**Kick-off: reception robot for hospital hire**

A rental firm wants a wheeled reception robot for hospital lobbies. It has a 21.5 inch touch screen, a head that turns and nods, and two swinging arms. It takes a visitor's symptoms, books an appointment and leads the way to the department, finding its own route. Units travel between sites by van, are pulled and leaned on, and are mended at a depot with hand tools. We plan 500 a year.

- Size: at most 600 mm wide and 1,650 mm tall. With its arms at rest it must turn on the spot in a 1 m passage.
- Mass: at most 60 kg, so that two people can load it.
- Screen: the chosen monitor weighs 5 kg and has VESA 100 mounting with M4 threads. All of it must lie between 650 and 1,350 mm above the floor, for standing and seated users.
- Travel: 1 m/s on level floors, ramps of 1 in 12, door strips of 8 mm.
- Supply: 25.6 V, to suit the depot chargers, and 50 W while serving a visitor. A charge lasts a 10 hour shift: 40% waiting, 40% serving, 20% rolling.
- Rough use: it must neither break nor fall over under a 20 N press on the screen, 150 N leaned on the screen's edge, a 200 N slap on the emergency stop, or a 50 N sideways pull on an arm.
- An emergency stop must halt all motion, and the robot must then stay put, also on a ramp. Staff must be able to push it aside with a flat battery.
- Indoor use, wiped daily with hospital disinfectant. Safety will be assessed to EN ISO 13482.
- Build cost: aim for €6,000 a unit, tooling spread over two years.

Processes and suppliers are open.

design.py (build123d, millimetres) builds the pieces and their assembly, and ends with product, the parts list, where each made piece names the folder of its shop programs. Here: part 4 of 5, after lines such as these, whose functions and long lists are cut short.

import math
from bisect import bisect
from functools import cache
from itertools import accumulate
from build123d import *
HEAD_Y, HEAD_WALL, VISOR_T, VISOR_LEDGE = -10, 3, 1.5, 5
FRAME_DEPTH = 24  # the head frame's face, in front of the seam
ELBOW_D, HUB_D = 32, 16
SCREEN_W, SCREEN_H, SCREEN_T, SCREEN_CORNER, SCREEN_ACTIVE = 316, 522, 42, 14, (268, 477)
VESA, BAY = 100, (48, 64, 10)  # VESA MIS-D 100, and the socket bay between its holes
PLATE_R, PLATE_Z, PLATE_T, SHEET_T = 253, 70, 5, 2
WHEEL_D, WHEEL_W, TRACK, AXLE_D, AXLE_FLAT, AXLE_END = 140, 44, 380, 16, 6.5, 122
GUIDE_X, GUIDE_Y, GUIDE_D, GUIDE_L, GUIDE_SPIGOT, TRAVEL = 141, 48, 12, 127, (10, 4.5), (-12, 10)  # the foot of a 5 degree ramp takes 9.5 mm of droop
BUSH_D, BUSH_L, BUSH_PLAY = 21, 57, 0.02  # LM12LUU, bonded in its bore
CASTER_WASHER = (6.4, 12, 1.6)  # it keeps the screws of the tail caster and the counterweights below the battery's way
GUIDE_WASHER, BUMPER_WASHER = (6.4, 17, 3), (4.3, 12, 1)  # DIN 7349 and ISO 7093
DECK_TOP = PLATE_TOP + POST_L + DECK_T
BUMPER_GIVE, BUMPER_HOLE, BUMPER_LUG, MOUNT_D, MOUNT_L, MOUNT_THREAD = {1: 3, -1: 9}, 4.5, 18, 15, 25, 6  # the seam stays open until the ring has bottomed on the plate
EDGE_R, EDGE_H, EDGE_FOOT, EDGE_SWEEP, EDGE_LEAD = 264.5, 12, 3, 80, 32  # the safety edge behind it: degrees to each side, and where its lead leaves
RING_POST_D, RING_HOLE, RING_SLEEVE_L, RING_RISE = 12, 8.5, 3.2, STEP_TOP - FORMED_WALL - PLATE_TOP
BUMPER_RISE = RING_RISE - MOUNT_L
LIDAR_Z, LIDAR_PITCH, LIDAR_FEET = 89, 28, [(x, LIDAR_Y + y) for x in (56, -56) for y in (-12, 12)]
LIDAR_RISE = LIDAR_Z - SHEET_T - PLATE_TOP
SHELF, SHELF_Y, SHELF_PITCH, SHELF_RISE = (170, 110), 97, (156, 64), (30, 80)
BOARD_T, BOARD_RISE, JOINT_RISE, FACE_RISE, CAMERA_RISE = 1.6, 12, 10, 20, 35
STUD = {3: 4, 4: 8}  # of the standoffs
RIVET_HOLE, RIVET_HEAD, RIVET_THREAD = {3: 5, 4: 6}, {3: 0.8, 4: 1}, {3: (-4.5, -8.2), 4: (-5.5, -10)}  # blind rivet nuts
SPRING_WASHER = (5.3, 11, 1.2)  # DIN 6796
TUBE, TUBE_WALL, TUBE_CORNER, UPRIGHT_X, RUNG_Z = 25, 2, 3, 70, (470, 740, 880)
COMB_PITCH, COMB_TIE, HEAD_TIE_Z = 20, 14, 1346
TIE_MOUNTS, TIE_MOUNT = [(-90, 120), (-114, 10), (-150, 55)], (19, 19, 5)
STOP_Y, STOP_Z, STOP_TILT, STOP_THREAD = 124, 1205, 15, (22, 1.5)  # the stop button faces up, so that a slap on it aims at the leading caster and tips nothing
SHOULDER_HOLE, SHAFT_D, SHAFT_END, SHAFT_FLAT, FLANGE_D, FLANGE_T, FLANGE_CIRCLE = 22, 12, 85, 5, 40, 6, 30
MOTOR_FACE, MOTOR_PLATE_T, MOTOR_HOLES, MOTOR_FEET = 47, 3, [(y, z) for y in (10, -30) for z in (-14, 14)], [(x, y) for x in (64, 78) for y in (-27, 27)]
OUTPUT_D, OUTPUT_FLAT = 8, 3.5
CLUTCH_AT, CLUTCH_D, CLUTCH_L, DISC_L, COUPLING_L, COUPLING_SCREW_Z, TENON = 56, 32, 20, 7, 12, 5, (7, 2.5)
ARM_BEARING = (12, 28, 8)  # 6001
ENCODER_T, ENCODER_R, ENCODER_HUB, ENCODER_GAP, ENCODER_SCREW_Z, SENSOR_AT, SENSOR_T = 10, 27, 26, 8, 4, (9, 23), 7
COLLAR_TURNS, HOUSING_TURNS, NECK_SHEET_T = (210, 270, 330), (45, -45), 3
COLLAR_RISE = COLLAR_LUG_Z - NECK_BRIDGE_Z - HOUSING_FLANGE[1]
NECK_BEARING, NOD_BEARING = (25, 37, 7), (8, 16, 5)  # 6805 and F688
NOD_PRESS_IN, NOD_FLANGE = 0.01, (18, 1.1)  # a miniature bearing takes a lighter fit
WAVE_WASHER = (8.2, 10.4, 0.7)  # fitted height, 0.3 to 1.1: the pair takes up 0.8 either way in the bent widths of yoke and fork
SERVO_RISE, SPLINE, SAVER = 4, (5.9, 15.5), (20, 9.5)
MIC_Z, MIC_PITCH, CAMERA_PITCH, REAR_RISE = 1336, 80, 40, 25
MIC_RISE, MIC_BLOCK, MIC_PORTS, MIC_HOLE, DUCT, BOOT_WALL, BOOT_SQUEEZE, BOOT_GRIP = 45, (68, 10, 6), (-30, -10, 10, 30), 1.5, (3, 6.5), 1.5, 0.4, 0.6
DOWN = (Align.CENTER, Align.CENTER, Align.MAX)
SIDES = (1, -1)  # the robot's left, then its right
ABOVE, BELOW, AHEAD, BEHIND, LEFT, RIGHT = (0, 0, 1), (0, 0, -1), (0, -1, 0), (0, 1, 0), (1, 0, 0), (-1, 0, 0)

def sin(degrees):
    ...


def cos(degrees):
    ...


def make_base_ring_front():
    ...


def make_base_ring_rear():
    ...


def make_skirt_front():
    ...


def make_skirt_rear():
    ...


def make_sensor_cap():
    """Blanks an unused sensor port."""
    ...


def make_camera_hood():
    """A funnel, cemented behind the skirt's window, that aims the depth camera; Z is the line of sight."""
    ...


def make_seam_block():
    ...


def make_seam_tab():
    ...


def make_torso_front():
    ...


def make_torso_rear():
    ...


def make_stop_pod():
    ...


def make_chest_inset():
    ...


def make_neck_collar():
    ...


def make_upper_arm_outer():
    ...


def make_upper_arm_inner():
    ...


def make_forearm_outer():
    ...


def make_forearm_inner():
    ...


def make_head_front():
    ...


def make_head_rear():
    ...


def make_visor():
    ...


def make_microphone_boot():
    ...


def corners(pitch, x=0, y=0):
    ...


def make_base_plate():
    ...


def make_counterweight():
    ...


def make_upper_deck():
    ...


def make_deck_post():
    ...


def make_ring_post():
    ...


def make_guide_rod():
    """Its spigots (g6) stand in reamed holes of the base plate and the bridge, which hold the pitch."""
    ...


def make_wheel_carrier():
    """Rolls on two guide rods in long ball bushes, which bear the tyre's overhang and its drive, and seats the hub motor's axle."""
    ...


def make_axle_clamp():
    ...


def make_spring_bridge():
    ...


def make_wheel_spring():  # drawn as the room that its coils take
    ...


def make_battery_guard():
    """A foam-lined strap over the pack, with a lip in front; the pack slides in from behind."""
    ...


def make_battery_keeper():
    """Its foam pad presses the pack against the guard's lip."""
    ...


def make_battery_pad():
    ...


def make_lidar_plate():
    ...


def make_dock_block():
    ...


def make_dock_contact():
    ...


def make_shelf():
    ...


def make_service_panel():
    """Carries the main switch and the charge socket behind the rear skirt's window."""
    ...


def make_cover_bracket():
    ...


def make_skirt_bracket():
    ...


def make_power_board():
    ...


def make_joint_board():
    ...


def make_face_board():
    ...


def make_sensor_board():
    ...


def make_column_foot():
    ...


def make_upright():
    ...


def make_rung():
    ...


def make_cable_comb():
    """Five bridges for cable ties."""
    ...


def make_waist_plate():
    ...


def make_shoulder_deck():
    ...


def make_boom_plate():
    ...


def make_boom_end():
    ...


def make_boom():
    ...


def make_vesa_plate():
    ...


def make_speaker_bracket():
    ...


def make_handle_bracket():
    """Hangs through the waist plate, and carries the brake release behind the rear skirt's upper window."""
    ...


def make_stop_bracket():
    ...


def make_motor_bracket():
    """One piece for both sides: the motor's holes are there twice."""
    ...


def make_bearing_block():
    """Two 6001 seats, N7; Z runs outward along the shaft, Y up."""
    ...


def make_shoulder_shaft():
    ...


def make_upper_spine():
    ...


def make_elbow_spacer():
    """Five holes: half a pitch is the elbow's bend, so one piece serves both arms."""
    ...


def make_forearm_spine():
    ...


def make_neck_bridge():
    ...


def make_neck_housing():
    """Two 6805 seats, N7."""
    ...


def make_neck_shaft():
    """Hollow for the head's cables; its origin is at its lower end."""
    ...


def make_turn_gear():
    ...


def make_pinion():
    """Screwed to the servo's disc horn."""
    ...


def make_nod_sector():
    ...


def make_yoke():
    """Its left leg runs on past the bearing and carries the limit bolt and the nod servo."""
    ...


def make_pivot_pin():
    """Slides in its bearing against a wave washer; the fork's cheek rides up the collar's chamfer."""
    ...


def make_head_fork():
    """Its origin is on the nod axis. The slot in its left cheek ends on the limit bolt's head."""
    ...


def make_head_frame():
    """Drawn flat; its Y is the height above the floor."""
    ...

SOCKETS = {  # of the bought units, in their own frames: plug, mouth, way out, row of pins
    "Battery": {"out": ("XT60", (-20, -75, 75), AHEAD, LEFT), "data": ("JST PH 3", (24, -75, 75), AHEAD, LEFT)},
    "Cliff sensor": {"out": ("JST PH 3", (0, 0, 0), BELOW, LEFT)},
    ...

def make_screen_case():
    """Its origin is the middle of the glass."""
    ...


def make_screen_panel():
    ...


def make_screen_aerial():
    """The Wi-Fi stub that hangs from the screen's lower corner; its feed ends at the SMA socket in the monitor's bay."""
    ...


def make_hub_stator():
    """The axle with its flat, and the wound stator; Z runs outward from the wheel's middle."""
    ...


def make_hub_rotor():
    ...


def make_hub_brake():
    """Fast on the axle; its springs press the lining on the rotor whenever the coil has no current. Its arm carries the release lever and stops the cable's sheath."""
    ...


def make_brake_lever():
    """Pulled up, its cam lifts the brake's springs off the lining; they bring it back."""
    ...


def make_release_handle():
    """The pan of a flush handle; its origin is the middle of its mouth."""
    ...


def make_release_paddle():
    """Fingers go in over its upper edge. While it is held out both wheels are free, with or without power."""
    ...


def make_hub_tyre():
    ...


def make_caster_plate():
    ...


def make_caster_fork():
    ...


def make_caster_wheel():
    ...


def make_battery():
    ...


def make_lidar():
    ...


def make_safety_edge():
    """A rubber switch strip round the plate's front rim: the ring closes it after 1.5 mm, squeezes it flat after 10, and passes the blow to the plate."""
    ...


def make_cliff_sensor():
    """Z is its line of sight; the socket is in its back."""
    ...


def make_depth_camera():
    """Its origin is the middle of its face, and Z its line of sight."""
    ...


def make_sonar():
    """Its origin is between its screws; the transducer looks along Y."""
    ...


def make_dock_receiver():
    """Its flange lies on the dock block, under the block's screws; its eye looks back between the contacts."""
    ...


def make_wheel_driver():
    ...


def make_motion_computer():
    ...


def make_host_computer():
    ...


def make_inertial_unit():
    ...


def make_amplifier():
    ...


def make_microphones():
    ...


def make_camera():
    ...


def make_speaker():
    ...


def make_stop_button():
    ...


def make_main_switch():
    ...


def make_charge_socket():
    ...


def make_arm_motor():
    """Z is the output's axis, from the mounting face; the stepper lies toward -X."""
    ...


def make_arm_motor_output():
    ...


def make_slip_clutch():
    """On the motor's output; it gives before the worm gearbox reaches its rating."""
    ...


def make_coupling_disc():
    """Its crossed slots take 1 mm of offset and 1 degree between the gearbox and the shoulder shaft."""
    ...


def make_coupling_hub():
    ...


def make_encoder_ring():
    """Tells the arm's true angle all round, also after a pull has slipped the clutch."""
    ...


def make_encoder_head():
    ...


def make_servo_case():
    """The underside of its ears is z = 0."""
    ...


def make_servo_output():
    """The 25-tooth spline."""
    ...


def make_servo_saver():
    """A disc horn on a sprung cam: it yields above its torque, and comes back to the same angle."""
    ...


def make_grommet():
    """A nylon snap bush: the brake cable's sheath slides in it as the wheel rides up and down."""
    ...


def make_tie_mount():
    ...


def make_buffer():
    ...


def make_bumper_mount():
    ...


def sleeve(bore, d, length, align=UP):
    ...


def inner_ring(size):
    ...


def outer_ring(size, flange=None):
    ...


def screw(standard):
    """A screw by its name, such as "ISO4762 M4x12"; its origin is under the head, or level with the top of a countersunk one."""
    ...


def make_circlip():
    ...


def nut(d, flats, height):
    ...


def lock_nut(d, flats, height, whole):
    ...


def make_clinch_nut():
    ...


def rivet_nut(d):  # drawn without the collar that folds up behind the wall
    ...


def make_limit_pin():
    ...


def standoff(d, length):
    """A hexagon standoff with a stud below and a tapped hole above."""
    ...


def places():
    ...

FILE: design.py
# ---------------------------------------------------------------- wiring
# Rails                                                            Loads and their cables
# +24V         battery 25.6 V, 15 A fuse, main switch              the rails below, "Battery lead", "Service"
# +24V_DRIVE   +24V through the delayed relays K1 and K2, 15 A     wheel driver, "Wheel supply"; from it the hub motors with Hall sensors, encoders and brakes, "Left hub", "Right hub"
# +24V_JOINT   +24V_DRIVE, 5 A fuse, K3 and K4, "Power trunk"      two A4988 on the joint board; from them the shoulder steppers, 1.2 A, "Left shoulder", "Right shoulder"
# +7V5_TURN    LM2596 on the joint board, from +24V_JOINT, 3 A     turn servo, "Left shoulder"
# +7V5_NOD     the same                                            nod servo, "Head"
# +24V_LOGIC   +24V, 4 A fuse                                      four 12 V converters; by a 0.5 A fuse and the stop button's two NC contacts the stop relays, "Power trunk"
# +12V_SCREEN  LMR33630, synchronous, 3 A                          touch monitor, "Power trunk"
# +12V_MOTION  the same                                            motion computer, "Power trunk"; from its USB ports the lidar, the depth camera, "Depth lead", and the inertial unit
# +12V         the same                                            host and amplifier, "Power trunk"; from the host's USB ports the camera and the microphones, "Head"
# +12V         LM2596 on the joint board, 3 A                      its controller, and the two rails below
# +12V_ANGLE   0.5 A fuse on the joint board                       shoulder encoders, "Left shoulder", "Right shoulder"
# +12V_FACE    the same                                            face board, "Head"
# +5V          the motion computer's USB port, "Sensor lead"       sensor board; from it the safety edge, four cliff sensors, two sonars and the dock receiver, "Left sensors", "Right sensors"
# CLEAR        the sensor board, "Halt lead"                       the wheel driver's halt input: a bump, a cliff or a broken lead stops the wheels at once, past the computers
# RUN1, RUN2   from the stop button's contacts                     K3 and K4, which cut arms and head at once; the wheel driver's quick-stop inputs, "Quick stop"; K1 and K2, which
#                                                                  capacitors hold for 2 to 3 s. The wheel brakes close at standstill, and whenever the driver has no supply; the handle on the back frees them
# Charging     29.2 V, 6 A, from the dock or the socket            through a diode each and a 7.5 A fuse to the battery, "Service"; its BMS reports charge and current, "Battery data"
# Watts from the pack              waiting  in use  rolling at 0.8 m/s
# monitor                              9      22       9      dimmed by DDC/CI unless someone stands at it
# computers                           14      14      14
# sensors, voice and face              4.5     6.5     7.5    the depth camera runs only on the move
# converters, at 94%                   1.8     2.7     2
# relays, drivers and joints           3.5     5       3.5    the steppers are off at rest, as the worms hold
# brakes and traction                  0       0      28      the brakes are held open at half voltage, 3.8 W
# sum                                 33      50      64      40%, 40% and 20% of a shift average 46 W: 11.0 h on 90% of 563 Wh

def harnesses(AT):
    def end(name, by, at, out, row=None, k=0, **more):
        """An end on a bought unit, given in the unit's own frame."""
        place = AT[name][k]
        ways = {key: list((place * Pos(way)).position - place.position) for key, way in (("out", out), ("row", row)) if way}
        return {"on": f"{name}-{k + 1}", "by": by, "at": list((place * Pos(at)).position), **ways, **more}

    def plug(name, socket, k=0, **more):
        return end(name, *SOCKETS[name][socket], k, **more)

    def header(board, ref, **more):
        return {"board": f"{board} board-1", "ref": ref, **more}

    def tie(copy, at, along=ABOVE):
        return {"tie": copy, "at": list(at), "along": list(along)}

    def on_upright(side, z, d, face=1):
        """A tie for a bundle d across, on the outer (1) or inner (-1) face."""
        return tie(f"Upright-{SIDES.index(side) + 1}", (side * (UPRIGHT_X + face * (TUBE + d) / 2), 0, z))

    def on_comb(k, lane, d):
        """On the lower comb, which faces the front, or on the upper one, which faces the back."""
        return tie(f"Cable comb-{k}", (lane * COMB_PITCH, (-1) ** k * (TUBE + d) / 2, RUNG_Z[k] + TUBE / 2 + RIVET_HEAD[4] + COMB_TIE))

    def on_mount(k, d):
        return tie(f"Tie mount-{k}", (*TIE_MOUNTS[k - 1], DECK_TOP + TIE_MOUNT[2] + d / 2), AHEAD)

    def breakout(at, along):
        return {"at": list(at), "along": list(along)}

    def supply(net, source, plus, minus, load, size, amps, pins=(1, 2)):
        return [[net, f"{source}.{plus}", f"{load}.{pins[0]}", f"{size} red", amps], ["GND", f"{source}.{minus}", f"{load}.{pins[1]}", f"{size} black", amps]]

    def straight(a, b, size, *cores):
        """Pin 1 to pin 1, and so on; each core is net, colour, amps."""
        return [[net, f"{a}.{pin}", f"{b}.{pin}", f"{size} {colour}", amps] for pin, (net, colour, amps) in enumerate(cores, 1)]

    def servo_lead(a, b, signal):
        return straight(a, b, "AWG22 silicone", ("GND", "brown", 1.5), (f"+7V5_{signal}", "red", 1.5), (signal, "orange", 0.01))

    def lead(name, after, a, b, via, holds=None, cable=None, wires=None, cover=None):
        """A harness without branches."""
        return {"name": name, "after": after, "ends": {"a": a, "b": b}, "holds": holds or {}, "runs": [{"via": via, "cover": cover} if cover else via],
                **({"cables": [{**cable, "from": "a", "to": "b"}]} if cable else {"wires": wires})}

    USB = {"kind": "USB cable", "d": 3.5, "amps": 0.5}
    CAN = {"kind": "4x0.14 screened twisted-pair cable", "d": 4, "cores": [["CANH", "1", "1", "white", 0.05], ["CANL", "2", "2", "brown", 0.05], ["GND", "3", "3", "green", 0.05], ["GND", "4", "4", "yellow", 0.05]]}
    HUB_CORES = [("5V", "red"), ("0V", "black"), ("HALL_U", "yellow"), ("HALL_V", "green"), ("HALL_W", "blue"), ("ENC_A", "white"), ("ENC_B", "brown"), ("NTC", "grey")]
    CLIFF_PINS = (3, 2, 1)  # supply, ground and output at the socket of a Sharp GP2Y0A41SK0F
    STOP_PLUG = {"by": "JST SM 4", "at": [8, 36, 1118], "row": list(LEFT)}
    STOP_CORES = [("RUN2", "grey", 0.03), ("STOP", "yellow", 0.03), ("RUN1", "violet", 0.03), ("STOP", "yellow", 0.03)]
    BASE, NECK, HEAD_DONE = "Panel screw-1", "Neck bridge screw-1", "Pinion screw-8"

    made = [
        lead("Battery lead", BASE, plug("Battery", "out"), header("Power", "J1"), ["a", 240, [-20, -20, 200], [-24, -55, 300], "b"], wires=supply("VBAT", "a", 2, 1, "b", "AWG14 silicone", 13, (2, 1)), cover="sleeve"),
        lead("Wheel supply", BASE, header("Power", "J6"), plug("Wheel driver", "supply"), ["a", 145, [14, -50, 285], "b"], wires=supply("+24V_DRIVE", "a", 2, 1, "b", "AWG16 silicone", 8, (2, 1)), cover="twisted"),
        lead("Quick stop", BASE, header("Power", "J9"), plug("Wheel driver", "stop"), ["a", 205, [36, -70, 290], "b"],
             wires=straight("a", "b", "AWG24", ("RUN2", "grey", 0.01), ("RUN1", "violet", 0.01), ("GND", "black", 0.02)), cover="sleeve"),
        {"name": "Service", "after": BASE,
         "ends": {"main": header("Power", "J2"), "dock": header("Power", "J3", keyed="a label"), "charge": header("Power", "J4", keyed="a label"),
                  "switch": end("Main switch", "spade 6.3", (0, 0, -30), BELOW, LEFT, pitch=9), "socket": end("Charge socket", "solder", (0, 0, -14), BELOW, LEFT, pitch=6),
                  **{pole: end("Contact screw", "ring M5", (0, 0, 0), BEHIND, ABOVE, k, after="Dock screw-1") for k, pole in enumerate(("plus", "minus"))}},
         "holds": {"contacts": breakout((-50, 206, 128), (-1, 0, 1)), "panel": breakout((-48, 164, 246), RIGHT), "way": breakout((-86, 162, 243), (-0.5, -1, 0)),
                   "shelf": on_mount(1, 8.4), "column": on_mount(2, 8.4), "board": breakout((-96, -65, 278), (0.3, -1, 0.5))},
         "runs": [["plus", 105, [15, 210, 120], "contacts"], ["minus", 47, "contacts"], {"via": ["contacts", 145, [-62, 192, 200], [-68, 182, 228], "way"], "cover": "sleeve"},
                  ["switch", 90, [0, 156, 248], "panel"], ["socket", 60, "panel"], ["panel", 40, "way"], {"via": ["way", 45, "shelf", 120, "column", 95, "board"], "cover": "braid"},
                  ["board", 54, "main"], ["board", 90, "charge"], ["board", 110, "dock"]],
         "wires": [["VFUSED", "main.1", "switch.1", "AWG16 silicone red", 13], ["+24V", "main.2", "switch.2", "AWG16 silicone orange", 13], *supply("SOCKET", "charge", 1, 2, "socket", "AWG18 silicone", 6),
                   ["DOCK", "dock.1", "plus.1", "AWG18 silicone red", 6], ["GND", "dock.2", "minus.1", "AWG18 silicone black", 6]]},
        lead("Wheel CAN", BASE, plug("Motion computer", "wheels"), plug("Wheel driver", "can"), ["a", 125, [48, 182, 316], "b"], cable=CAN),
        lead("Joint CAN", BASE, plug("Motion computer", "joints"), header("Joint", "J2"), ["a", 180, [-98, 45, 400], "low", 145, "high", 265, [-88, 55, 690], "b"],
             {"low": on_upright(-1, 495, 4.2), "high": on_upright(-1, 635, 4.2)}, CAN),
        lead("Lidar lead", BASE, plug("Lidar", "usb"), plug("Motion computer", "lidar"), ["a", 155, [-40, -115, 105], "post", 200, [-38, -35, 225], "column", 115, [-25, -12, 345], "b"],
             {"post": tie("Deck post-2", (-93, -100, 160)), "column": on_upright(-1, 290, 3.7, -1)}, USB),
        lead("Sensor lead", BASE, header("Sensor", "J3"), plug("Motion computer", "sensors"), ["a", 215, [20, -20, 190], "column", 125, [20, -18, 345], "b"], {"column": on_upright(1, 290, 3.7, -1)}, USB),
        lead("Halt lead", BASE, header("Sensor", "J5"), plug("Wheel driver", "halt"), ["a", 185, [34, -16, 190], "column", 115, [30, 5, 295], "b"], {"column": on_upright(1, 262, 2.7, -1)},
             wires=straight("a", "b", "AWG26", ("+5V", "red", 0.01), ("CLEAR", "white", 0.01)), cover="sleeve"),
        lead("Depth lead", "Skirt screw-1", plug("Depth camera", "usb"), plug("Motion computer", "depth"), ["a", 140, [40, -50, 700], "high", 140, "middle", 120, [50, -24, 470], "low", 155, [75, 30, 395], "b"],
             {name: on_upright(1, z, 3.7, -1) for name, z in (("high", 650), ("middle", 515), ("low", 415))}, USB),
        lead("Battery data", BASE, plug("Battery", "data"), plug("Motion computer", "battery"), ["a", 195, [36, 8, 200], [50, 8, 280], "column", 70, "b"], {"column": on_upright(1, 325, 3, -1)},
             wires=straight("a", "b", "AWG26", ("BMS_A", "white", 0.01), ("BMS_B", "brown", 0.01), ("BMS_0V", "green", 0.01)), cover="twisted"),
        lead("Inertial lead", BASE, plug("Inertial unit", "usb"), plug("Motion computer", "inertial"), ["a", 49, "deck", 180, [-145, 88, 290], "b"], {"deck": on_mount(3, 3.7)}, USB),
        lead("Network lead", BASE, plug("Motion computer", "lan"), plug("Host computer", "lan"), ["a", 80, [-45, 2, 375], "column", 105, [-44, 20, 465], "b"], {"column": on_upright(-1, 415, 4.2, -1)}, {"kind": "Cat6", "d": 4, "amps": 0.1}),
        lead("Audio lead", BASE, plug("Host computer", "audio"), plug("Amplifier", "in"), ["a", 80, "b"], wires=straight("a", "b", "AWG26", ("LINE_L", "white", 0.01), ("LINE_0", "black", 0.01), ("LINE_R", "red", 0.01)), cover="twisted"),
        lead("Speaker lead", BASE, plug("Amplifier", "out"), end("Speaker", "spade 2.8", (0, -10, 37), ABOVE, LEFT, pitch=8), ["a", 46, "b"],
             wires=straight("a", "b", "AWG22", ("VOICE+", "red", 1.5), ("VOICE-", "black", 1.5))),
        {"name": "Power trunk", "after": NECK,
         "ends": {"loop": header("Power", "J5"), "twelve": header("Power", "J7"), "feed": header("Power", "J8"), "motion": plug("Motion computer", "supply"), "host": plug("Host computer", "supply"),
                  "amplifier": plug("Amplifier", "supply"), "joints": header("Joint", "J1"), "screen": plug("Screen case", "supply"),
                  "stop": {**STOP_PLUG, "out": list(BELOW), "mates": "Stop lead.a"}},
         "holds": {"board": breakout((88, -65, 280), (0, 1, 0.4)), **{f"t{k}": on_upright(1, z, d) for k, (z, d) in enumerate(((350, 8.5), (495, 8), (635, 7), (770, 5.5), (905, 5.5), (1040, 4.5)), 1)}},
         "runs": [["loop", 110, "board"], ["twelve", 75, "board"], ["feed", 47, "board"], {"via": ["board", 105, "t1", 150, "t2", 145, "t3", 140, "t4", 140, "t5", 140, "t6"], "cover": "braid"},
                  ["t1", 115, [98, 35, 380], "motion"], ["t2", 95, [98, 22, 540], "host"], ["t2", 145, [65, -38, 540], "amplifier"], ["t3", 130, [88, 52, 700], "joints"],
                  {"via": ["t5", 450, [78, 45, 945], [35, 62, 964], [9, -18, 964], "screen"], "cover": "twisted"}, {"via": ["t6", 140, [86, 20, 1068], [55, 34, 1076], [18, 36, 1084], "stop"], "cover": "sleeve"}],
         "wires": [*supply("+12V_SCREEN", "twelve", 1, 5, "screen", "AWG20", 1.9), *supply("+12V_MOTION", "twelve", 2, 6, "motion", "AWG22", 1), *supply("+12V", "twelve", 3, 7, "host", "AWG22", 0.7),
                   *supply("+12V", "twelve", 4, 8, "amplifier", "AWG22", 0.5), *straight("feed", "joints", "AWG20", ("+24V_JOINT", "orange", 2), ("GND", "black", 2.2), ("+24V_LOGIC", "red", 0.2)),
                   *straight("loop", "stop", "AWG24", *STOP_CORES)]},
        lead("Stop lead", NECK, {**STOP_PLUG, "out": list(ABOVE), "mates": "Power trunk.stop"}, end("Stop button", "lead", (0, 0, -40), BELOW, LEFT),
             ["a", 150, [-10, 38, 1152], [-29, 54, 1148], [-14, 76, 1141], [0, 95, 1140], "b"], wires=straight("a", "b", "AWG24", *STOP_CORES), cover="sleeve"),
        lead("Video lead", NECK, plug("Host computer", "video"), plug("Screen case", "video"), ["a", 145, [-21, -16, 720], "front", 155, [-20, 16, 860], "rear", 375, [-20, 50, 965], [-10, 35, 992], [-5, -18, 976], "b"],
             {"front": on_comb(1, -1, 4.7), "rear": on_comb(2, -1, 4.7)}, {"kind": "HDMI cable", "d": 4.5, "amps": 0.1}),
        lead("Touch lead", NECK, plug("Host computer", "touch"), plug("Screen case", "touch"), ["a", 150, [0, -16, 720], "front", 155, [0, 16, 860], "rear", 370, [0, 52, 952], [-4, 36, 975], [-7, -18, 961], "b"],
             {"front": on_comb(1, 0, 3.7), "rear": on_comb(2, 0, 3.7)}, USB),
        lead("Aerial lead", NECK, plug("Host computer", "aerial"), plug("Screen case", "aerial"), ["a", 155, [-41, -16, 720], "front", 525, [-30, 24, 870], [-30, 58, 935], [-12, 36, 958], [0, -18, 954], "b"],
             {"front": on_comb(1, -2, 3)}, {"kind": "coax RG316", "d": 2.5, "amps": 0.01}),
        {"name": "Head", "after": HEAD_DONE,
         "ends": {"pulse": header("Joint", "J8", keyed="a red housing"), "lights": header("Joint", "J9"), "picture": plug("Host computer", "camera"), "sound": plug("Host computer", "microphones"),
                  "servo": plug("Servo case", "in", 1), "face": header("Face", "J1"), "camera": plug("Camera", "usb"), "microphones": plug("Microphones", "usb")},
         "holds": {"front": on_comb(1, 1, 5.2), "rear": on_comb(2, 1, 7), "fork": tie("Head fork-1", (0, HEAD_Y - FRAME_DEPTH + 2 * NECK_SHEET_T + 3.5, HEAD_TIE_Z))},
         "runs": [["picture", 150, [18, -16, 720], "front"], ["sound", 150, [23, -16, 720], "front"], ["front", 150, [20, 16, 860], "rear"], ["pulse", 135, [16, 48, 815], "rear"], ["lights", 135, [6, 46, 815], "rear"],
                  {"via": ["rear", 480, [8, 14, 1040], [0, 0, 1160], [0, 0, 1290], "fork"], "cover": "braid"}, ["fork", 115, [-8, 12, 1368], [-5, 46, 1378], "servo"], ["fork", 70, [-22, -25, 1373], "face"],
                  ["fork", 110, [3, -36, 1374], [2, -46, 1400], "camera"], ["fork", 110, [-11, -35, 1377], [-24, -44, 1355], "microphones"]],
         "wires": [*servo_lead("pulse", "servo", "NOD"), *straight("lights", "face", "AWG28 silicone", ("+12V_FACE>+12V", "red", 0.1), ("GND", "black", 0.1), ("EYES_TOP", "blue", 0.01), ("EYES_LOW", "green", 0.01), ("MOUTH", "white", 0.01))],
         "cables": [{**USB, "kind": "USB flex cable", "d": 2.5, "from": a, "to": b} for a, b in (("picture", "camera"), ("sound", "microphones"))]},
    ]
    for k, (hand, side) in enumerate(zip(("Left", "Right"), SIDES)):
        made.append({"name": f"{hand} hub", "after": BASE,
                     "ends": {"axle": end("Hub stator", "lead", (0, 0, AXLE_END - TRACK / 2), BELOW, k=k), "motor": plug("Wheel driver", f"{hand.lower()} motor"), "encoder": plug("Wheel driver", f"{hand.lower()} encoder"),
                              "brake": plug("Wheel driver", f"{hand.lower()} brake")},
                     "holds": {"post": tie(f"Deck post-{k + 3}", (side * 115.5, 85, 190)), "deck": breakout((side * 124, 100, 240), ABOVE)},
                     "runs": [{"via": ["axle", 205, [side * 76, 0, 105], [side * 100, 35, 145], "post", 56, "deck"], "cover": "braid"}, ["deck", 70, "motor"], ["deck", 74, "encoder"],
                              {"via": ["deck", 85, "brake"], "cover": "sleeve"}],
                     "wires": straight("axle", "motor", "AWG18 silicone", *[(f"{hand[0]}_{phase}", colour, 6) for phase, colour in zip("UVW", ("yellow", "green", "blue"))])
                     + [[f"{hand[0]}_BRAKE{pole}", f"axle.{pin + 11}", f"brake.{pin}", f"AWG24 silicone {colour}", 0.15] for pin, pole, colour in ((1, "+", "red"), (2, "-", "black"))],
                     "cables": [{"kind": "8x0.08 screened robot cable", "d": 4.2, "from": "axle", "to": "encoder",
                                 "cores": [[f"{hand[0]}_{net}", str(pin + 3), str(pin), colour, 0.05] for pin, (net, colour) in enumerate(HUB_CORES, 1)]}]})
        ends = {"board": header("Sensor", f"J{k + 1}"), "ahead": plug("Cliff sensor", "out", 2 * k), "astern": plug("Cliff sensor", "out", 2 * k + 1), "sonar": plug("Sonar", "out", k, keyed="a label")}
        pins = [(name, pin, net) for name in ("ahead", "astern") for pin, net in zip(CLIFF_PINS, ("+5V", "GND", f"{hand[0]}_{name.upper()}"))]
        pins += [("sonar", pin, net) for pin, net in enumerate(("+5V", "GND", f"{hand[0]}_TRIGGER", f"{hand[0]}_ECHO"), 1)]
        if side > 0:
            ends["edge"] = end("Safety edge", "lead", ((PLATE_R - EDGE_FOOT) * sin(EDGE_LEAD), (EDGE_FOOT - PLATE_R) * cos(EDGE_LEAD), 2), (-sin(EDGE_LEAD), cos(EDGE_LEAD), 0))
            pins, last = pins + [("edge", 1, "EDGE"), ("edge", 2, "GND")], ["front", 130, [98, -150, 90], "edge"]
        else:
            ends["dock"] = plug("Dock receiver", "out", keyed="a label", after="Dock screw-1")
            pins, last = pins + [("dock", pin, net) for pin, net in enumerate(("+5V", "GND", "DOCK_LEFT", "DOCK_RIGHT"), 1)], ["rear", 160, [-88, 196, 100], [-25, 200, 100], "dock"]
        made.append({"name": f"{hand} sensors", "after": "Post screw-1", "ends": ends,
                     "holds": {"front": tie(f"Deck post-{k + 1}", (side * 103, -110, 108), BELOW), "middle": tie(f"Deck post-{k + 3}", (side * 113.5, 85, 112)),
                               "rear": tie(f"Deck post-{k + 5}", (side * 113.5, 170, 128), BELOW)},
                     "runs": [{"via": via, "cover": "sleeve"} for via in (
                         ["board", 180, [side * 60, -70, 130], [side * 90, -112, 132], "front"], ["board", 150, [side * 62, 18, 120], [side * 108, 58, 92], "middle", 130, [side * 116, 128, 155], "rear"],
                         ["front", 130, [side * 91, -170, 92], "ahead"], ["rear", 100, [side * 108, 184, 105], [side * 104, 200, 115], "astern"], ["rear", 95, [side * 135, 168, 112], [side * 136, 186, 126], "sonar"], last)],
                     "wires": [[net, f"board.{at}", f"{name}.{pin}", "AWG28 " + {"+5V": "red", "GND": "black"}.get(net, "white" if pin % 2 else "yellow"), 0.03] for at, (name, pin, net) in enumerate(pins, 1)]})
        made.append({"name": f"{hand} shoulder", "after": NECK,
                     "ends": {"driver": header("Joint", f"J{3 + 2 * k}"), "input": header("Joint", f"J{4 + 2 * k}"), "stepper": plug("Arm motor", "coils", k, keyed="a label"), "sensor": end("Encoder head", "lead", (0, -4, 3.5), (0, -1, 0.4), LEFT, k)},
                     "holds": {"comb": on_comb(2, 2 * side, 6), "column": on_upright(side, 1050, 6, -1)},
                     "runs": [["driver", 165, [side * 40, 46, 815], "comb"], ["input", 135, [side * 38, 42, 815], "comb"], {"via": ["comb", 150, "column"], "cover": "braid"},
                              {"via": ["column", 165, [side * 30, -50, 1080], [side * 20, -98, 1100], "stepper"], "cover": "twisted"},
                              {"via": ["column", 210, [side * 32, 28, 1095], [side * 36, 26, 1146], [side * 66, 8, 1158], [side * 92, 0, 1170], "sensor"], "cover": "sleeve"}],
                     "wires": [*straight("driver", "stepper", "AWG24", *[(f"{hand[0]}_{coil}", colour, 1.2) for coil, colour in (("1B", "black"), ("1A", "green"), ("2A", "red"), ("2B", "blue"))]),
                               *straight("input", "sensor", "AWG28", ("+12V_ANGLE", "brown", 0.01), (f"{hand[0]}_ANGLE", "black", 0.01), ("GND", "blue", 0.01))]})
        if side > 0:  # the turn servo's lead goes with the left shoulder's
            made[-1]["ends"].update(pulse=header("Joint", "J7", keyed="a white housing"), servo=plug("Servo case", "in"))
            made[-1]["runs"] += [["pulse", 135, [32, 44, 815], "comb"], {"via": ["column", 235, [26, 42, 1095], [36, 54, 1200], "servo"], "cover": "twisted"}]
            made[-1]["wires"] += servo_lead("pulse", "servo", "TURN")
    return made


def each(spots, piece):
    return [spot * piece for spot in spots]


SCREWS = {
    "ISO7380 M6x8": ["Caster screw"],
    "ISO4762 M6x16": ["Guide screw", "Bridge screw", "Post screw", "Deck screw", "Turn limit bolt"],
    "ISO7380 M6x12": ["Ring screw"],
    "ISO4762 M5x20": ["Clamp screw"],
    "ISO4762 M6x30": ["Weight screw"],
    "ISO4762 M6x12": ["Boom bolt", "Nod limit bolt"],
    "ISO4762 M8x20": ["Column bolt"],
    "ISO4762 M5x30": ["Contact screw"],
    "ISO4762 M4x30": ["Dock screw"],
    "ISO4762 M3x25": ["Sonar screw"],
    "ISO4762 M5x12": ["Block screw"],
    "ISO7380 M4x8": ["Guard screw", "Keeper screw", "Skirt screw", "Torso screw", "Lidar foot screw", "Shelf screw", "Panel screw", "Stop foot screw", "Motor foot screw", "Lug screw", "Bumper screw", "Handle foot screw", "Handle screw"],
    "ISO7380 M4x6": ["Case screw", "Speaker screw", "Bracket screw"],
    "ISO7380 M4x20": ["Outer elbow screw"],
    "ISO7380 M4x16": ["Host screw", "Speaker foot screw", "Comb screw", "Flange screw", "Inner elbow screw"],
    "ISO7380 M3x20": ["Joint board screw"],
    "ISO7380 M4x10": ["VESA screw", "Motor screw", "Neck bridge screw", "Pivot screw"],
    "ISO4762 M4x8": ["Housing screw"],
    "ISO7380 M3x6": ["Lidar screw", "Board screw", "Sensor board screw", "Cliff screw", "Fork screw", "Face screw"],
    "ISO7380 M3x8": ["Sensor screw", "Collar screw", "Yoke screw", "Head screw"],
    "ISO7380 M3x10": ["Pinion screw", "Servo screw"],
    "ISO7380 M3x16": ["Sector screw"],
    "ISO10642 M3x10": ["Seam screw"],
    "ISO4026 M4x8": ["Encoder set screw", "Coupling set screw"],
    "ISO4026 M5x8": ["Gear set screw"],
    "TAPPING 2.9x9.5": ["Upper arm screw", "Forearm screw", "Frame screw", "Depth camera screw"],
    "TAPPING 2.9x16": ["Upper spine screw", "Forearm spine screw"],
}
STANDARD = {name: standard for standard, names in SCREWS.items() for name in names}

if __name__ == "__main__":
    AT = places()
    assembly = Compound(children=[
        *each(AT["Base plate"], make_base_plate()),  # Base plate
        *each(AT["Caster plate"], make_caster_plate()),  # Caster plate
        *each(AT["Caster fork"], make_caster_fork()),  # Caster fork
        *each(AT["Caster wheel"], make_caster_wheel()),  # Caster wheel
        *each(AT["Caster washer"], sleeve(*CASTER_WASHER)),  # Caster washer
        *each(AT["Caster screw"], screw(STANDARD["Caster screw"])),  # Caster screw
        *each(AT["Counterweight"], make_counterweight()),  # Counterweight
        *each(AT["Weight washer"], sleeve(*CASTER_WASHER)),  # Weight washer
        *each(AT["Weight screw"], screw(STANDARD["Weight screw"])),  # Weight screw
        *each(AT["Guide rod"], make_guide_rod()),  # Guide rod
        *each(AT["Guide washer"], sleeve(*GUIDE_WASHER)),  # Guide washer
        *each(AT["Guide screw"], screw(STANDARD["Guide screw"])),  # Guide screw
        *each(AT["Droop stop"], sleeve(GUIDE_D - 0.5, 24, 4)),  # Droop stop
        *each(AT["Wheel carrier"], make_wheel_carrier()),  # Wheel carrier
        *each(AT["Guide bush"], sleeve(GUIDE_D + 0.04, BUSH_D, BUSH_L)),  # Guide bush
        *each(AT["Hub stator"], make_hub_stator()),  # Hub stator
        *each(AT["Hub rotor"], make_hub_rotor()),  # Hub rotor
        *each(AT["Hub tyre"], make_hub_tyre()),  # Hub tyre
        *each(AT["Hub brake"], make_hub_brake()),  # Hub brake
        *each(AT["Brake lever"], make_brake_lever()),  # Brake lever
        *each(AT["Axle clamp"], make_axle_clamp()),  # Axle clamp
        *each(AT["Clamp screw"], screw(STANDARD["Clamp screw"])),  # Clamp screw
        *each(AT["Wheel spring"], make_wheel_spring()),  # Wheel spring
        *each(AT["Spring bridge"], make_spring_bridge()),  # Spring bridge
        *each(AT["Bump stop"], make_buffer()),  # Bump stop
        *each(AT["Bridge screw"], screw(STANDARD["Bridge screw"])),  # Bridge screw
        *each(AT["Battery"], make_battery()),  # Battery
        *each(AT["Battery guard"], make_battery_guard()),  # Battery guard
        *each(AT["Guard screw"], screw(STANDARD["Guard screw"])),  # Guard screw
        *each(AT["Battery keeper"], make_battery_keeper()),  # Battery keeper
        *each(AT["Battery pad"], make_battery_pad()),  # Battery pad
        *each(AT["Keeper screw"], screw(STANDARD["Keeper screw"])),  # Keeper screw
        *each(AT["Dock block"], make_dock_block()),  # Dock block
        *each(AT["Dock contact"], make_dock_contact()),  # Dock contact
        *each(AT["Contact washer"], sleeve(*SPRING_WASHER)),  # Contact washer
        *each(AT["Contact screw"], screw(STANDARD["Contact screw"])),  # Contact screw
        *each(AT["Dock receiver"], make_dock_receiver()),  # Dock receiver
        *each(AT["Dock screw"], screw(STANDARD["Dock screw"])),  # Dock screw
        *each(AT["Sonar"], make_sonar()),  # Sonar
        *each(AT["Sonar screw"], screw(STANDARD["Sonar screw"])),  # Sonar screw
        *each(AT["Cliff sensor"], make_cliff_sensor()),  # Cliff sensor
        *each(AT["Cliff screw"], screw(STANDARD["Cliff screw"])),  # Cliff screw
        *each(AT["Safety edge"], make_safety_edge()),  # Safety edge
        *each(AT["Bumper standoff"], standoff(4, BUMPER_RISE)),  # Bumper standoff
        *each(AT["Bumper mount"], make_bumper_mount()),  # Bumper mount
        *each(AT["Bumper washer"], sleeve(*BUMPER_WASHER)),  # Bumper washer
        *each(AT["Bumper screw"], screw(STANDARD["Bumper screw"])),  # Bumper screw
        *each(AT["Sensor board standoff"], standoff(3, BOARD_RISE)),  # Sensor board standoff
        *each(AT["Sensor board"], make_sensor_board()),  # Sensor board
        *each(AT["Sensor board screw"], screw(STANDARD["Sensor board screw"])),  # Sensor board screw
        *each(AT["Lidar standoff"], standoff(4, LIDAR_RISE)),  # Lidar standoff
        *each(AT["Lidar plate"], make_lidar_plate()),  # Lidar plate
        *each(AT["Lidar"], make_lidar()),  # Lidar
        *each(AT["Lidar screw"], screw(STANDARD["Lidar screw"])),  # Lidar screw
        *each(AT["Lidar foot screw"], screw(STANDARD["Lidar foot screw"])),  # Lidar foot screw
        *each(AT["Ring post"], make_ring_post()),  # Ring post
        *each(AT["Ring sleeve"], sleeve(6.2, 8, RING_SLEEVE_L)),  # Ring sleeve
        *each(AT["Ring screw"], screw(STANDARD["Ring screw"])),  # Ring screw
        *each(AT["Deck post"], make_deck_post()),  # Deck post
        *each(AT["Post screw"], screw(STANDARD["Post screw"])),  # Post screw
        *each(AT["Upper deck"], make_upper_deck()),  # Upper deck
        *each(AT["Deck screw"], screw(STANDARD["Deck screw"])),  # Deck screw
        *each(AT["Column foot"], make_column_foot()),  # Column foot
        *each(AT["Upright"], make_upright()),  # Upright
        *each(AT["Rung"], make_rung()),  # Rung
        *each(AT["Waist plate"], make_waist_plate()),  # Waist plate
        *each(AT["Boom plate"], make_boom_plate()),  # Boom plate
        *each(AT["Shoulder deck"], make_shoulder_deck()),  # Shoulder deck
        *each(AT["Column bolt"], screw(STANDARD["Column bolt"])),  # Column bolt
        *each(AT["Column nut"], lock_nut(8, 13, 6.8, 9.2)),  # Column nut
        *each(AT["Rivet nut"], rivet_nut(4)),  # Rivet nut
        *each(AT["Small rivet nut"], rivet_nut(3)),  # Small rivet nut
        *each(AT["Cable comb"], make_cable_comb()),  # Cable comb
        *each(AT["Comb screw"], screw(STANDARD["Comb screw"])),  # Comb screw
        *each(AT["Tie mount"], make_tie_mount()),  # Tie mount
        *each(AT["Grommet"], make_grommet()),  # Grommet
        *each(AT["Short shelf standoff"], standoff(4, SHELF_RISE[0])),  # Short shelf standoff
        *each(AT["Long shelf standoff"], standoff(4, SHELF_RISE[1])),  # Long shelf standoff
        *each(AT["Shelf"], make_shelf()),  # Shelf
        *each(AT["Shelf nut"], make_clinch_nut()),  # Shelf nut
        *each(AT["Shelf screw"], screw(STANDARD["Shelf screw"])),  # Shelf screw
        *each(AT["Wheel driver"], make_wheel_driver()),  # Wheel driver
        *each(AT["Motion computer"], make_motion_computer()),  # Motion computer
        *each(AT["Host computer"], make_host_computer()),  # Host computer
        *each(AT["Case screw"], screw(STANDARD["Case screw"])),  # Case screw
        *each(AT["Host screw"], screw(STANDARD["Host screw"])),  # Host screw
        *each(AT["Board standoff"], standoff(3, BOARD_RISE)),  # Board standoff
        *each(AT["Board screw"], screw(STANDARD["Board screw"])),  # Board screw
        *each(AT["Power board"], make_power_board()),  # Power board
        *each(AT["Board spacer"], sleeve(3.2, 6, JOINT_RISE)),  # Board spacer
        *each(AT["Joint board"], make_joint_board()),  # Joint board
        *each(AT["Joint board screw"], screw(STANDARD["Joint board screw"])),  # Joint board screw
        *each(AT["Inertial unit"], make_inertial_unit()),  # Inertial unit
        *each(AT["Amplifier"], make_amplifier()),  # Amplifier
        *each(AT["Speaker bracket"], make_speaker_bracket()),  # Speaker bracket
        *each(AT["Speaker nut"], make_clinch_nut()),  # Speaker nut
        *each(AT["Speaker"], make_speaker()),  # Speaker
        *each(AT["Speaker screw"], screw(STANDARD["Speaker screw"])),  # Speaker screw
        *each(AT["Speaker foot screw"], screw(STANDARD["Speaker foot screw"])),  # Speaker foot screw
        *each(AT["Main switch"], make_main_switch()),  # Main switch
        *each(AT["Switch nut"], nut(19, 22, 3)),  # Switch nut
        *each(AT["Charge socket"], make_charge_socket()),  # Charge socket
        *each(AT["Socket nut"], nut(16, 19, 3)),  # Socket nut
        *each(AT["Panel screw"], screw(STANDARD["Panel screw"])),  # Panel screw
        *each(AT["Handle bracket"], make_handle_bracket()),  # Handle bracket
        *each(AT["Handle foot screw"], screw(STANDARD["Handle foot screw"])),  # Handle foot screw
        *each(AT["Release handle"], make_release_handle()),  # Release handle
        *each(AT["Release paddle"], make_release_paddle()),  # Release paddle
        *each(AT["Handle screw"], screw(STANDARD["Handle screw"])),  # Handle screw
        *each(AT["Camera hood"], make_camera_hood()),  # Camera hood
        *each(AT["Depth camera"], make_depth_camera()),  # Depth camera
        *each(AT["Depth camera screw"], screw(STANDARD["Depth camera screw"])),  # Depth camera screw
        *each(AT["Stop bracket"], make_stop_bracket()),  # Stop bracket
        *each(AT["Stop pod"], make_stop_pod()),  # Stop pod
        *each(AT["Stop button"], make_stop_button()),  # Stop button
        *each(AT["Stop foot screw"], screw(STANDARD["Stop foot screw"])),  # Stop foot screw
        *each(AT["Cover bracket"], make_cover_bracket()),  # Cover bracket
        *each(AT["Bracket nut"], make_clinch_nut()),  # Bracket nut
        *each(AT["Skirt bracket"], make_skirt_bracket()),  # Skirt bracket
        *each(AT["Bracket screw"], screw(STANDARD["Bracket screw"])),  # Bracket screw
        *each(AT["Seam block"], make_seam_block()),  # Seam block
        *each(AT["Seam tab"], make_seam_tab()),  # Seam tab
        *each(AT["Seam insert"], sleeve(3, 4, 6, DOWN)),  # Seam insert
        *each(AT["Seam screw"], screw(STANDARD["Seam screw"])),  # Seam screw
        *each(AT["Lug insert"], sleeve(4, 5, 8, DOWN)),  # Lug insert
        *each(AT["Lug screw"], screw(STANDARD["Lug screw"])),  # Lug screw
        *each(AT["Skirt screw"], screw(STANDARD["Skirt screw"])),  # Skirt screw
        *each(AT["Torso screw"], screw(STANDARD["Torso screw"])),  # Torso screw
        *each(AT["Boom end"], make_boom_end()),  # Boom end
        *each(AT["Boom"], make_boom()),  # Boom
        *each(AT["Boom bolt"], screw(STANDARD["Boom bolt"])),  # Boom bolt
        *each(AT["VESA plate"], make_vesa_plate()),  # VESA plate
        *each(AT["VESA screw"], screw(STANDARD["VESA screw"])),  # VESA screw
        *each(AT["Screen case"], make_screen_case()),  # Screen case
        *each(AT["Screen panel"], make_screen_panel()),  # Screen panel
        *each(AT["Screen aerial"], make_screen_aerial()),  # Screen aerial
        *each(AT["Motor bracket"], make_motor_bracket()),  # Motor bracket
        *each(AT["Motor foot screw"], screw(STANDARD["Motor foot screw"])),  # Motor foot screw
        *each(AT["Arm motor"], make_arm_motor()),  # Arm motor
        *each(AT["Arm motor output"], make_arm_motor_output()),  # Arm motor output
        *each(AT["Motor screw"], screw(STANDARD["Motor screw"])),  # Motor screw
        *each(AT["Slip clutch"], make_slip_clutch()),  # Slip clutch
        *each(AT["Coupling disc"], make_coupling_disc()),  # Coupling disc
        *each(AT["Coupling hub"], make_coupling_hub()),  # Coupling hub
        *each(AT["Coupling set screw"], screw(STANDARD["Coupling set screw"])),  # Coupling set screw
        *each(AT["Bearing block"], make_bearing_block()),  # Bearing block
        *each(AT["Block screw"], screw(STANDARD["Block screw"])),  # Block screw
        *each(AT["Arm bearing outer"], outer_ring(ARM_BEARING)),  # Arm bearing outer
        *each(AT["Arm bearing inner"], inner_ring(ARM_BEARING)),  # Arm bearing inner
        *each(AT["Encoder head"], make_encoder_head()),  # Encoder head
        *each(AT["Sensor screw"], screw(STANDARD["Sensor screw"])),  # Sensor screw
        *each(AT["Shoulder shaft"], make_shoulder_shaft()),  # Shoulder shaft
        *each(AT["Encoder spacer"], sleeve(SHAFT_D + 0.2, HUB_D, ENCODER_GAP)),  # Encoder spacer
        *each(AT["Encoder ring"], make_encoder_ring()),  # Encoder ring
        *each(AT["Encoder set screw"], screw(STANDARD["Encoder set screw"])),  # Encoder set screw
        *each(AT["Upper spine"], make_upper_spine()),  # Upper spine
        *each(AT["Flange screw"], screw(STANDARD["Flange screw"])),  # Flange screw
        *each(AT["Elbow spacer"], make_elbow_spacer()),  # Elbow spacer
        *each(AT["Outer elbow screw"], screw(STANDARD["Outer elbow screw"])),  # Outer elbow screw
        *each(AT["Inner elbow screw"], screw(STANDARD["Inner elbow screw"])),  # Inner elbow screw
        *each(AT["Upper arm outer"], make_upper_arm_outer()),  # Upper arm outer
        *each(AT["Upper arm inner"], make_upper_arm_inner()),  # Upper arm inner
        *each(AT["Upper spine screw"], screw(STANDARD["Upper spine screw"])),  # Upper spine screw
        *each(AT["Upper arm screw"], screw(STANDARD["Upper arm screw"])),  # Upper arm screw
        *each(AT["Forearm spine"], make_forearm_spine()),  # Forearm spine
        *each(AT["Forearm outer"], make_forearm_outer()),  # Forearm outer
        *each(AT["Forearm inner"], make_forearm_inner()),  # Forearm inner
        *each(AT["Forearm spine screw"], screw(STANDARD["Forearm spine screw"])),  # Forearm spine screw
        *each(AT["Forearm screw"], screw(STANDARD["Forearm screw"])),  # Forearm screw
        *each(AT["Neck bridge"], make_neck_bridge()),  # Neck bridge
        *each(AT["Neck bridge screw"], screw(STANDARD["Neck bridge screw"])),  # Neck bridge screw
        *each(AT["Neck housing"], make_neck_housing()),  # Neck housing
        *each(AT["Housing screw"], screw(STANDARD["Housing screw"])),  # Housing screw
        *each(AT["Turn limit bolt"], screw(STANDARD["Turn limit bolt"])),  # Turn limit bolt
        *each(AT["Nod limit bolt"], screw(STANDARD["Nod limit bolt"])),  # Nod limit bolt
        *each(AT["Turn limit nut"], lock_nut(6, 10, 5.2, 7)),  # Turn limit nut
        *each(AT["Nod limit nut"], lock_nut(6, 10, 5.2, 7)),  # Nod limit nut
        *each(AT["Limit pin"], make_limit_pin()),  # Limit pin
        *each(AT["Neck bearing outer"], outer_ring(NECK_BEARING)),  # Neck bearing outer
        *each(AT["Neck bearing inner"], inner_ring(NECK_BEARING)),  # Neck bearing inner

        *each(AT["Neck shaft"], make_neck_shaft()),  # Neck shaft
        *each(AT["Turn gear"], make_turn_gear()),  # Turn gear
        *each(AT["Gear set screw"], screw(STANDARD["Gear set screw"])),  # Gear set screw
        *each(AT["Circlip"], make_circlip()),  # Circlip
        *each(AT["Servo case"], make_servo_case()),  # Servo case
        *each(AT["Servo output"], make_servo_output()),  # Servo output
        *each(AT["Servo saver"], make_servo_saver()),  # Servo saver
        *each(AT["Servo spacer"], sleeve(3.2, 6, SERVO_RISE)),  # Servo spacer
        *each(AT["Servo screw"], screw(STANDARD["Servo screw"])),  # Servo screw
        *each(AT["Pinion"], make_pinion()),  # Pinion
        *each(AT["Pinion screw"], screw(STANDARD["Pinion screw"])),  # Pinion screw
        *each(AT["Collar standoff"], standoff(3, COLLAR_RISE)),  # Collar standoff
        *each(AT["Chest inset"], make_chest_inset()),  # Chest inset
        *each(AT["Neck collar"], make_neck_collar()),  # Neck collar
        *each(AT["Collar screw"], screw(STANDARD["Collar screw"])),  # Collar screw
        *each(AT["Yoke"], make_yoke()),  # Yoke
        *each(AT["Yoke screw"], screw(STANDARD["Yoke screw"])),  # Yoke screw
        *each(AT["Nod bearing outer"], outer_ring(NOD_BEARING, NOD_FLANGE)),  # Nod bearing outer
        *each(AT["Nod bearing inner"], inner_ring(NOD_BEARING)),  # Nod bearing inner
        *each(AT["Pivot washer"], sleeve(*WAVE_WASHER)),  # Pivot washer
        *each(AT["Pivot pin"], make_pivot_pin()),  # Pivot pin
        *each(AT["Pivot screw"], screw(STANDARD["Pivot screw"])),  # Pivot screw
        *each(AT["Head fork"], make_head_fork()),  # Head fork
        *each(AT["Nod sector"], make_nod_sector()),  # Nod sector
        *each(AT["Sector screw"], screw(STANDARD["Sector screw"])),  # Sector screw
        *each(AT["Head frame"], make_head_frame()),  # Head frame
        *each(AT["Fork screw"], screw(STANDARD["Fork screw"])),  # Fork screw
        *each(AT["Face standoff"], standoff(3, FACE_RISE)),  # Face standoff
        *each(AT["Camera standoff"], standoff(3, CAMERA_RISE)),  # Camera standoff
        *each(AT["Face board"], make_face_board()),  # Face board
        *each(AT["Microphone standoff"], standoff(3, MIC_RISE)),  # Microphone standoff
        *each(AT["Microphones"], make_microphones()),  # Microphones
        *each(AT["Microphone boot"], make_microphone_boot()),  # Microphone boot
        *each(AT["Camera"], make_camera()),  # Camera
        *each(AT["Face screw"], screw(STANDARD["Face screw"])),  # Face screw
        *each(AT["Frame screw"], screw(STANDARD["Frame screw"])),  # Frame screw
        *each(AT["Head standoff"], standoff(3, REAR_RISE)),  # Head standoff
        *each(AT["Head screw"], screw(STANDARD["Head screw"])),  # Head screw
        *each(AT["Base ring front"], make_base_ring_front()),  # Base ring front
        *each(AT["Base ring rear"], make_base_ring_rear()),  # Base ring rear
        *each(AT["Skirt front"], make_skirt_front()),  # Skirt front
        *each(AT["Skirt rear"], make_skirt_rear()),  # Skirt rear
        *each(AT["Sensor cap"], make_sensor_cap()),  # Sensor cap
        *each(AT["Torso front"], make_torso_front()),  # Torso front
        *each(AT["Torso rear"], make_torso_rear()),  # Torso rear
        *each(AT["Head front"], make_head_front()),  # Head front
        *each(AT["Head rear"], make_head_rear()),  # Head rear
        *each(AT["Visor"], make_visor()),  # Visor
        *each(AT["Service panel"], make_service_panel()),  # Service panel
    ])

    made = {
        ("mild steel S235", "black paint"): ["Base plate", "Counterweight", "Upper deck", "Column foot", "Upright", "Rung", "Waist plate", "Boom plate", "Shoulder deck", "Boom end", "Boom", "VESA plate"],
        ("mild steel S235", "zinc steel"): ["Axle clamp", "Battery guard", "Battery keeper", "Cable comb", "Shelf", "Service panel", "Cover bracket", "Skirt bracket", "Speaker bracket", "Handle bracket", "Stop bracket", "Motor bracket", "Neck bridge", "Head fork"],
        ("mild steel S235", "blackened steel"): ["Spring bridge"],
        ("hardened shaft steel", "steel"): ["Guide rod"],
        ("stainless steel 303", "stainless steel"): ["Pivot pin"],
        ("steel C45", "blackened steel"): ["Shoulder shaft"],
        ("aluminium 6061-T6", "aluminium"): ["Deck post", "Ring post", "Forearm spine", "Wheel carrier", "Bearing block", "Neck housing", "Neck shaft", "Turn gear", "Nod sector"],
        ("aluminium 6061-T6", "black anodised"): ["Elbow spacer"],
        ("aluminium 5052-H32", "black anodised"): ["Lidar plate"],
        ("aluminium 5052-H32", "aluminium"): ["Upper spine", "Yoke", "Head frame"],
        ("spring steel", "blackened steel"): ["Wheel spring"],
        ("brass C360", "nickel"): ["Dock contact"],
        ("brass C360", "brass"): ["Pinion"],
        ("acetal (POM)", "black plastic"): ["Dock block"],
        ("FR4", "green"): ["Power board", "Joint board", "Face board", "Sensor board"],
        ("ABS", "#f2f2f6 plastic"): ["Base ring front", "Base ring rear", "Skirt front", "Skirt rear", "Sensor cap", "Seam block", "Seam tab", "Torso front", "Torso rear", "Head front", "Head rear", "Upper arm outer", "Upper arm inner", "Forearm outer", "Forearm inner", "Neck collar", "Stop pod"],
        ("ABS", "#83878c paint"): ["Chest inset"],
        ("ABS", "black plastic"): ["Camera hood"],
        ("PC", "#141416 plastic"): ["Visor"],
        ("silicone", "black rubber"): ["Microphone boot"],
    }

    def unit(name, material, finish, grams, *threads, **more):
        return {"bought": name, "material": material, "finish": finish, "grams": grams, **({"threads": list(threads)} if threads else {}), **more}

    def thread(male, d, start, end, spot=(0, 0), pitch=None):
        return {"male": male, "d": d, "pitch": pitch or {3: 0.5, 4: 0.7, 6: 1}[d], "from": [*spot, start], "to": [*spot, end]}

    def cross_thread(outer, inner, z):
        """M4, along X, for a set screw."""
        return {"male": False, "d": 4, "pitch": 0.7, "from": [outer, 0, z], "to": [inner, 0, z]}

    def pillar(d, length):
        return unit(f"hexagon standoff M{d} x {length} + {STUD[d]}, male-female", "brass", "brass", round(0.022 * d * d * length, 1), thread(True, d, 0, -STUD[d]), thread(False, d, length, length - 9))

    HUB = "5.5 inch hub servo motor 24 V 150 W, 4 N m, 11 N m peak, Hall sensors and 1024-line encoder, spring-applied brake 3 N m with release lever"
    HANDLE = "flush paddle handle 76 x 64 with return spring and two Bowden cables"
    CASTER = "quiet apparatus caster 50 mm, TPE tread, plate 60 square, 70 high, 40 kg"
    MONITOR = "21.5 inch capacitive touch monitor 12 V 22 W, backlight dimmed by DDC/CI, HDMI and USB, VESA 100, Wi-Fi aerial on an SMA socket"
    WORM = "NEMA 17 stepper motor 1.2 A with 50:1 worm gearbox, 4.5 N m"
    CLUTCH = "friction slip clutch 4 N m with Oldham coupling 32 x 39, D bores 8 and 12"
    SERVO = "hobby servo standard 65 g, digital, 7.4 V, 270 deg, 3.2 N m, with servo-saver horn, adjustable from 0.4 to 1.25 N m"
    SWITCH, SOCKET = "latching push switch 19 mm, 20 A 36 V dc", "GX16 panel socket 2-pin, 7 A"
    bought = {
        "Hub stator": unit(HUB, "steel", "steel", 1250),
        "Hub rotor": unit(HUB, "aluminium", "black paint", 850),
        "Hub tyre": unit(HUB, "rubber", "black rubber", 280),
        "Hub brake": unit(HUB, "steel", "blackened steel", 300),
        "Brake lever": unit(HUB, "steel", "zinc steel", 9),
        "Release handle": unit(HANDLE, "PA6", "black plastic", 50),
        "Release paddle": unit(HANDLE, "PA6", "#e0b020 plastic", 12),
        "Depth camera": unit("infrared stereo depth camera module 5 V 1.5 W, 68 x 45 degrees, 0.3 to 3 m, USB", "aluminium", "black anodised", 28),
        "Caster washer": {"bought": "ISO7089 M6"},
        "Weight washer": {"bought": "ISO7089 M6"},
        "Grommet": unit("nylon snap bushing grommet for a 12 mm hole, 9.5 bore, 3 mm panel", "PA6", "black plastic", 0.6),
        "Caster plate": unit(CASTER, "zinc steel", "zinc steel", 86),
        "Caster fork": unit(CASTER, "zinc steel", "zinc steel", 93),
        "Caster wheel": unit(CASTER, "rubber", "grey", 33),
        "Guide bush": unit("linear ball bush 12 x 21 x 57, long, 657 N", "steel", "steel", 80),
        "Guide washer": unit("heavy washer DIN 7349 M6", "steel", "zinc steel", 4.6),
        "Bumper washer": unit("large washer ISO 7093 M4", "steel", "zinc steel", 0.8),
        "Bumper mount": unit("rubber buffer 15 x 25, M4 stud and M4 socket, 45 Shore A", "rubber", "black rubber", 9, thread(True, 4, 0, -STUD[4]), thread(False, 4, MOUNT_L, MOUNT_L - MOUNT_THREAD)),
        "Safety edge": unit("self-adhesive miniature safety edge 12 x 12, 720 long, hollow, 8.5 mm overtravel, 8k2 end resistor", "rubber", "black rubber", 90),
        "Cliff sensor": unit("infrared distance sensor module 5 V, 40 to 300 mm, analogue", "ABS", "black plastic", 4),
        "Sonar": unit("ultrasonic range sensor module 5 V, 30 to 3000 mm, 60 degree beam", "ABS", "black plastic", 16),
        "Dock receiver": unit("two-eye infrared dock beacon receiver module 5 V", "PC", "black plastic", 9),
        "Droop stop": unit("rubber washer 11.5 x 24 x 4", "rubber", "black rubber", 2),
        "Bump stop": unit("rubber buffer 25 x 40, M6 stud", "rubber", "black rubber", 32, thread(True, 6, 0, -10)),
        "Battery": unit("LiFePO4 battery pack 25.6 V 22 Ah with BMS protection, thermistor, XT60 socket and RS485 port", "ABS", "#2458a8 plastic", 4620),
        "Lidar": unit("360 degree time-of-flight lidar scanner 52 x 36, 25 m, 5 V 1.8 W, USB", "ABS", "black plastic", 60, *[thread(False, 3, 0, 6, spot) for spot in corners((LIDAR_PITCH, LIDAR_PITCH))]),
        "Wheel driver": unit("two-channel hub motor servo driver 24 V, 2 x 15 A, CAN, two quick-stop inputs, isolated halt input, brake outputs that hold at half voltage", "aluminium", "black anodised", 430),
        "Motion computer": unit("fanless navigation computer 12 V 8 W, 8 GB, 64 GB, CAN", "aluminium", "aluminium", 520),
        "Host computer": unit("Android interaction computer 12 V 6 W, 8 GB, 64 GB, Wi-Fi", "aluminium", "dark grey paint", 380),
        "Inertial unit": unit("six-axis inertial sensor module 5 V, USB", "FR4", "blue plastic", 25),
        "Amplifier": unit("class D audio amplifier module 12 V, 15 W output", "FR4", "red plastic", 30),
        "Speaker": unit("4 inch voice loudspeaker, square frame, 4 ohm, 15 W", "steel", "black paint", 330),
        "Camera": unit("8 MP camera module 5 V, USB", "FR4", "black plastic", 18),
        "Microphones": unit("linear four-microphone array module 5 V, USB", "FR4", "black plastic", 12),
        "Screen case": unit(MONITOR, "aluminium", "#0c0c10 paint", 2700, *[thread(False, 4, -SCREEN_T, 9 - SCREEN_T, spot) for spot in corners((VESA, VESA))]),
        "Screen panel": unit(MONITOR, "glass", "#2f3136 plastic", 2300),
        "Screen aerial": unit(MONITOR, "rubber", "black rubber", 3),
        "Main switch": unit(SWITCH, "stainless steel", "stainless steel", 28, thread(True, 19, 0, -12, pitch=1)),
        "Switch nut": unit(SWITCH, "brass", "nickel", 3, thread(False, 19, 0, 3, pitch=1)),
        "Charge socket": unit(SOCKET, "zinc", "nickel", 10, thread(True, 16, 0, -9, pitch=1)),
        "Socket nut": unit(SOCKET, "brass", "nickel", 3, thread(False, 16, 0, 3, pitch=1)),
        "Stop button": unit("one-piece latching mushroom emergency stop, M22, 2 NC 5 A, with leads", "PA6", "red plastic", 55, thread(True, STOP_THREAD[0], 0, -14, pitch=STOP_THREAD[1])),
        "Arm motor": unit(WORM, "steel", "dark grey paint", 520, *[thread(False, 4, 0, -9, spot) for spot in MOTOR_HOLES]),
        "Arm motor output": unit(WORM, "steel", "steel", 14),
        "Slip clutch": unit(CLUTCH, "steel", "blackened steel", 110, cross_thread(-CLUTCH_D / 2, -OUTPUT_D / 2, COUPLING_SCREW_Z)),
        "Coupling disc": unit(CLUTCH, "acetal (POM)", "black plastic", 6),
        "Coupling hub": unit(CLUTCH, "aluminium", "aluminium", 24, cross_thread(-CLUTCH_D / 2, -SHAFT_D / 2, COUPLING_SCREW_Z)),
        "Encoder head": unit("absolute magnetic encoder read head 12 V, 12 bit, NPN pulse-width output", "PBT", "orange plastic", 8),
        "Encoder ring": unit("magnetic encoder ring 54 on a hub, bore 12", "aluminium", "aluminium", 26, cross_thread(ENCODER_HUB / 2, SHAFT_D / 2, ENCODER_SCREW_Z)),
        "Pivot washer": unit("wave washer 8.2 x 10.4 x 0.2, free height 1.4", "spring steel", "blackened steel", 0.1),  # drawn as the room that it takes
        "Servo spacer": unit("round spacer 3.2 x 6 x 4", "aluminium", "aluminium", 0.2),
        "Battery pad": unit("self-adhesive EPDM foam strip 25 x 5, 100 long", "foam", "black rubber", 2),  # drawn free; it is squeezed 30%
        "Contact washer": unit("conical washer DIN 6796 M5", "spring steel", "nickel", 0.7),  # keeps the terminal tight as the acetal creeps; drawn flat
        "Ring sleeve": unit("spacer sleeve 6.2 x 8 x 3.2", "steel", "zinc steel", 0.5),  # takes the screw's preload off the ABS
        "Board spacer": unit("round spacer 3.2 x 6 x 10", "aluminium", "aluminium", 0.5),
        **{name: unit(f"blind rivet nut M{d}, flat head, steel", "zinc steel", "zinc steel", grams, thread(False, d, *RIVET_THREAD[d])) for name, d, grams in (("Rivet nut", 4, 1.4), ("Small rivet nut", 3, 0.9))},
        "Tie mount": unit("self-adhesive cable tie mount 19 x 19", "PA6", "white plastic", 1),
        "Encoder spacer": unit("spacer sleeve 12.2 x 16 x 8", "steel", "zinc steel", 5),
        "Servo case": unit(SERVO, "pa6, glass-filled", "black plastic", 64),
        "Servo output": unit(SERVO, "steel", "steel", 1),
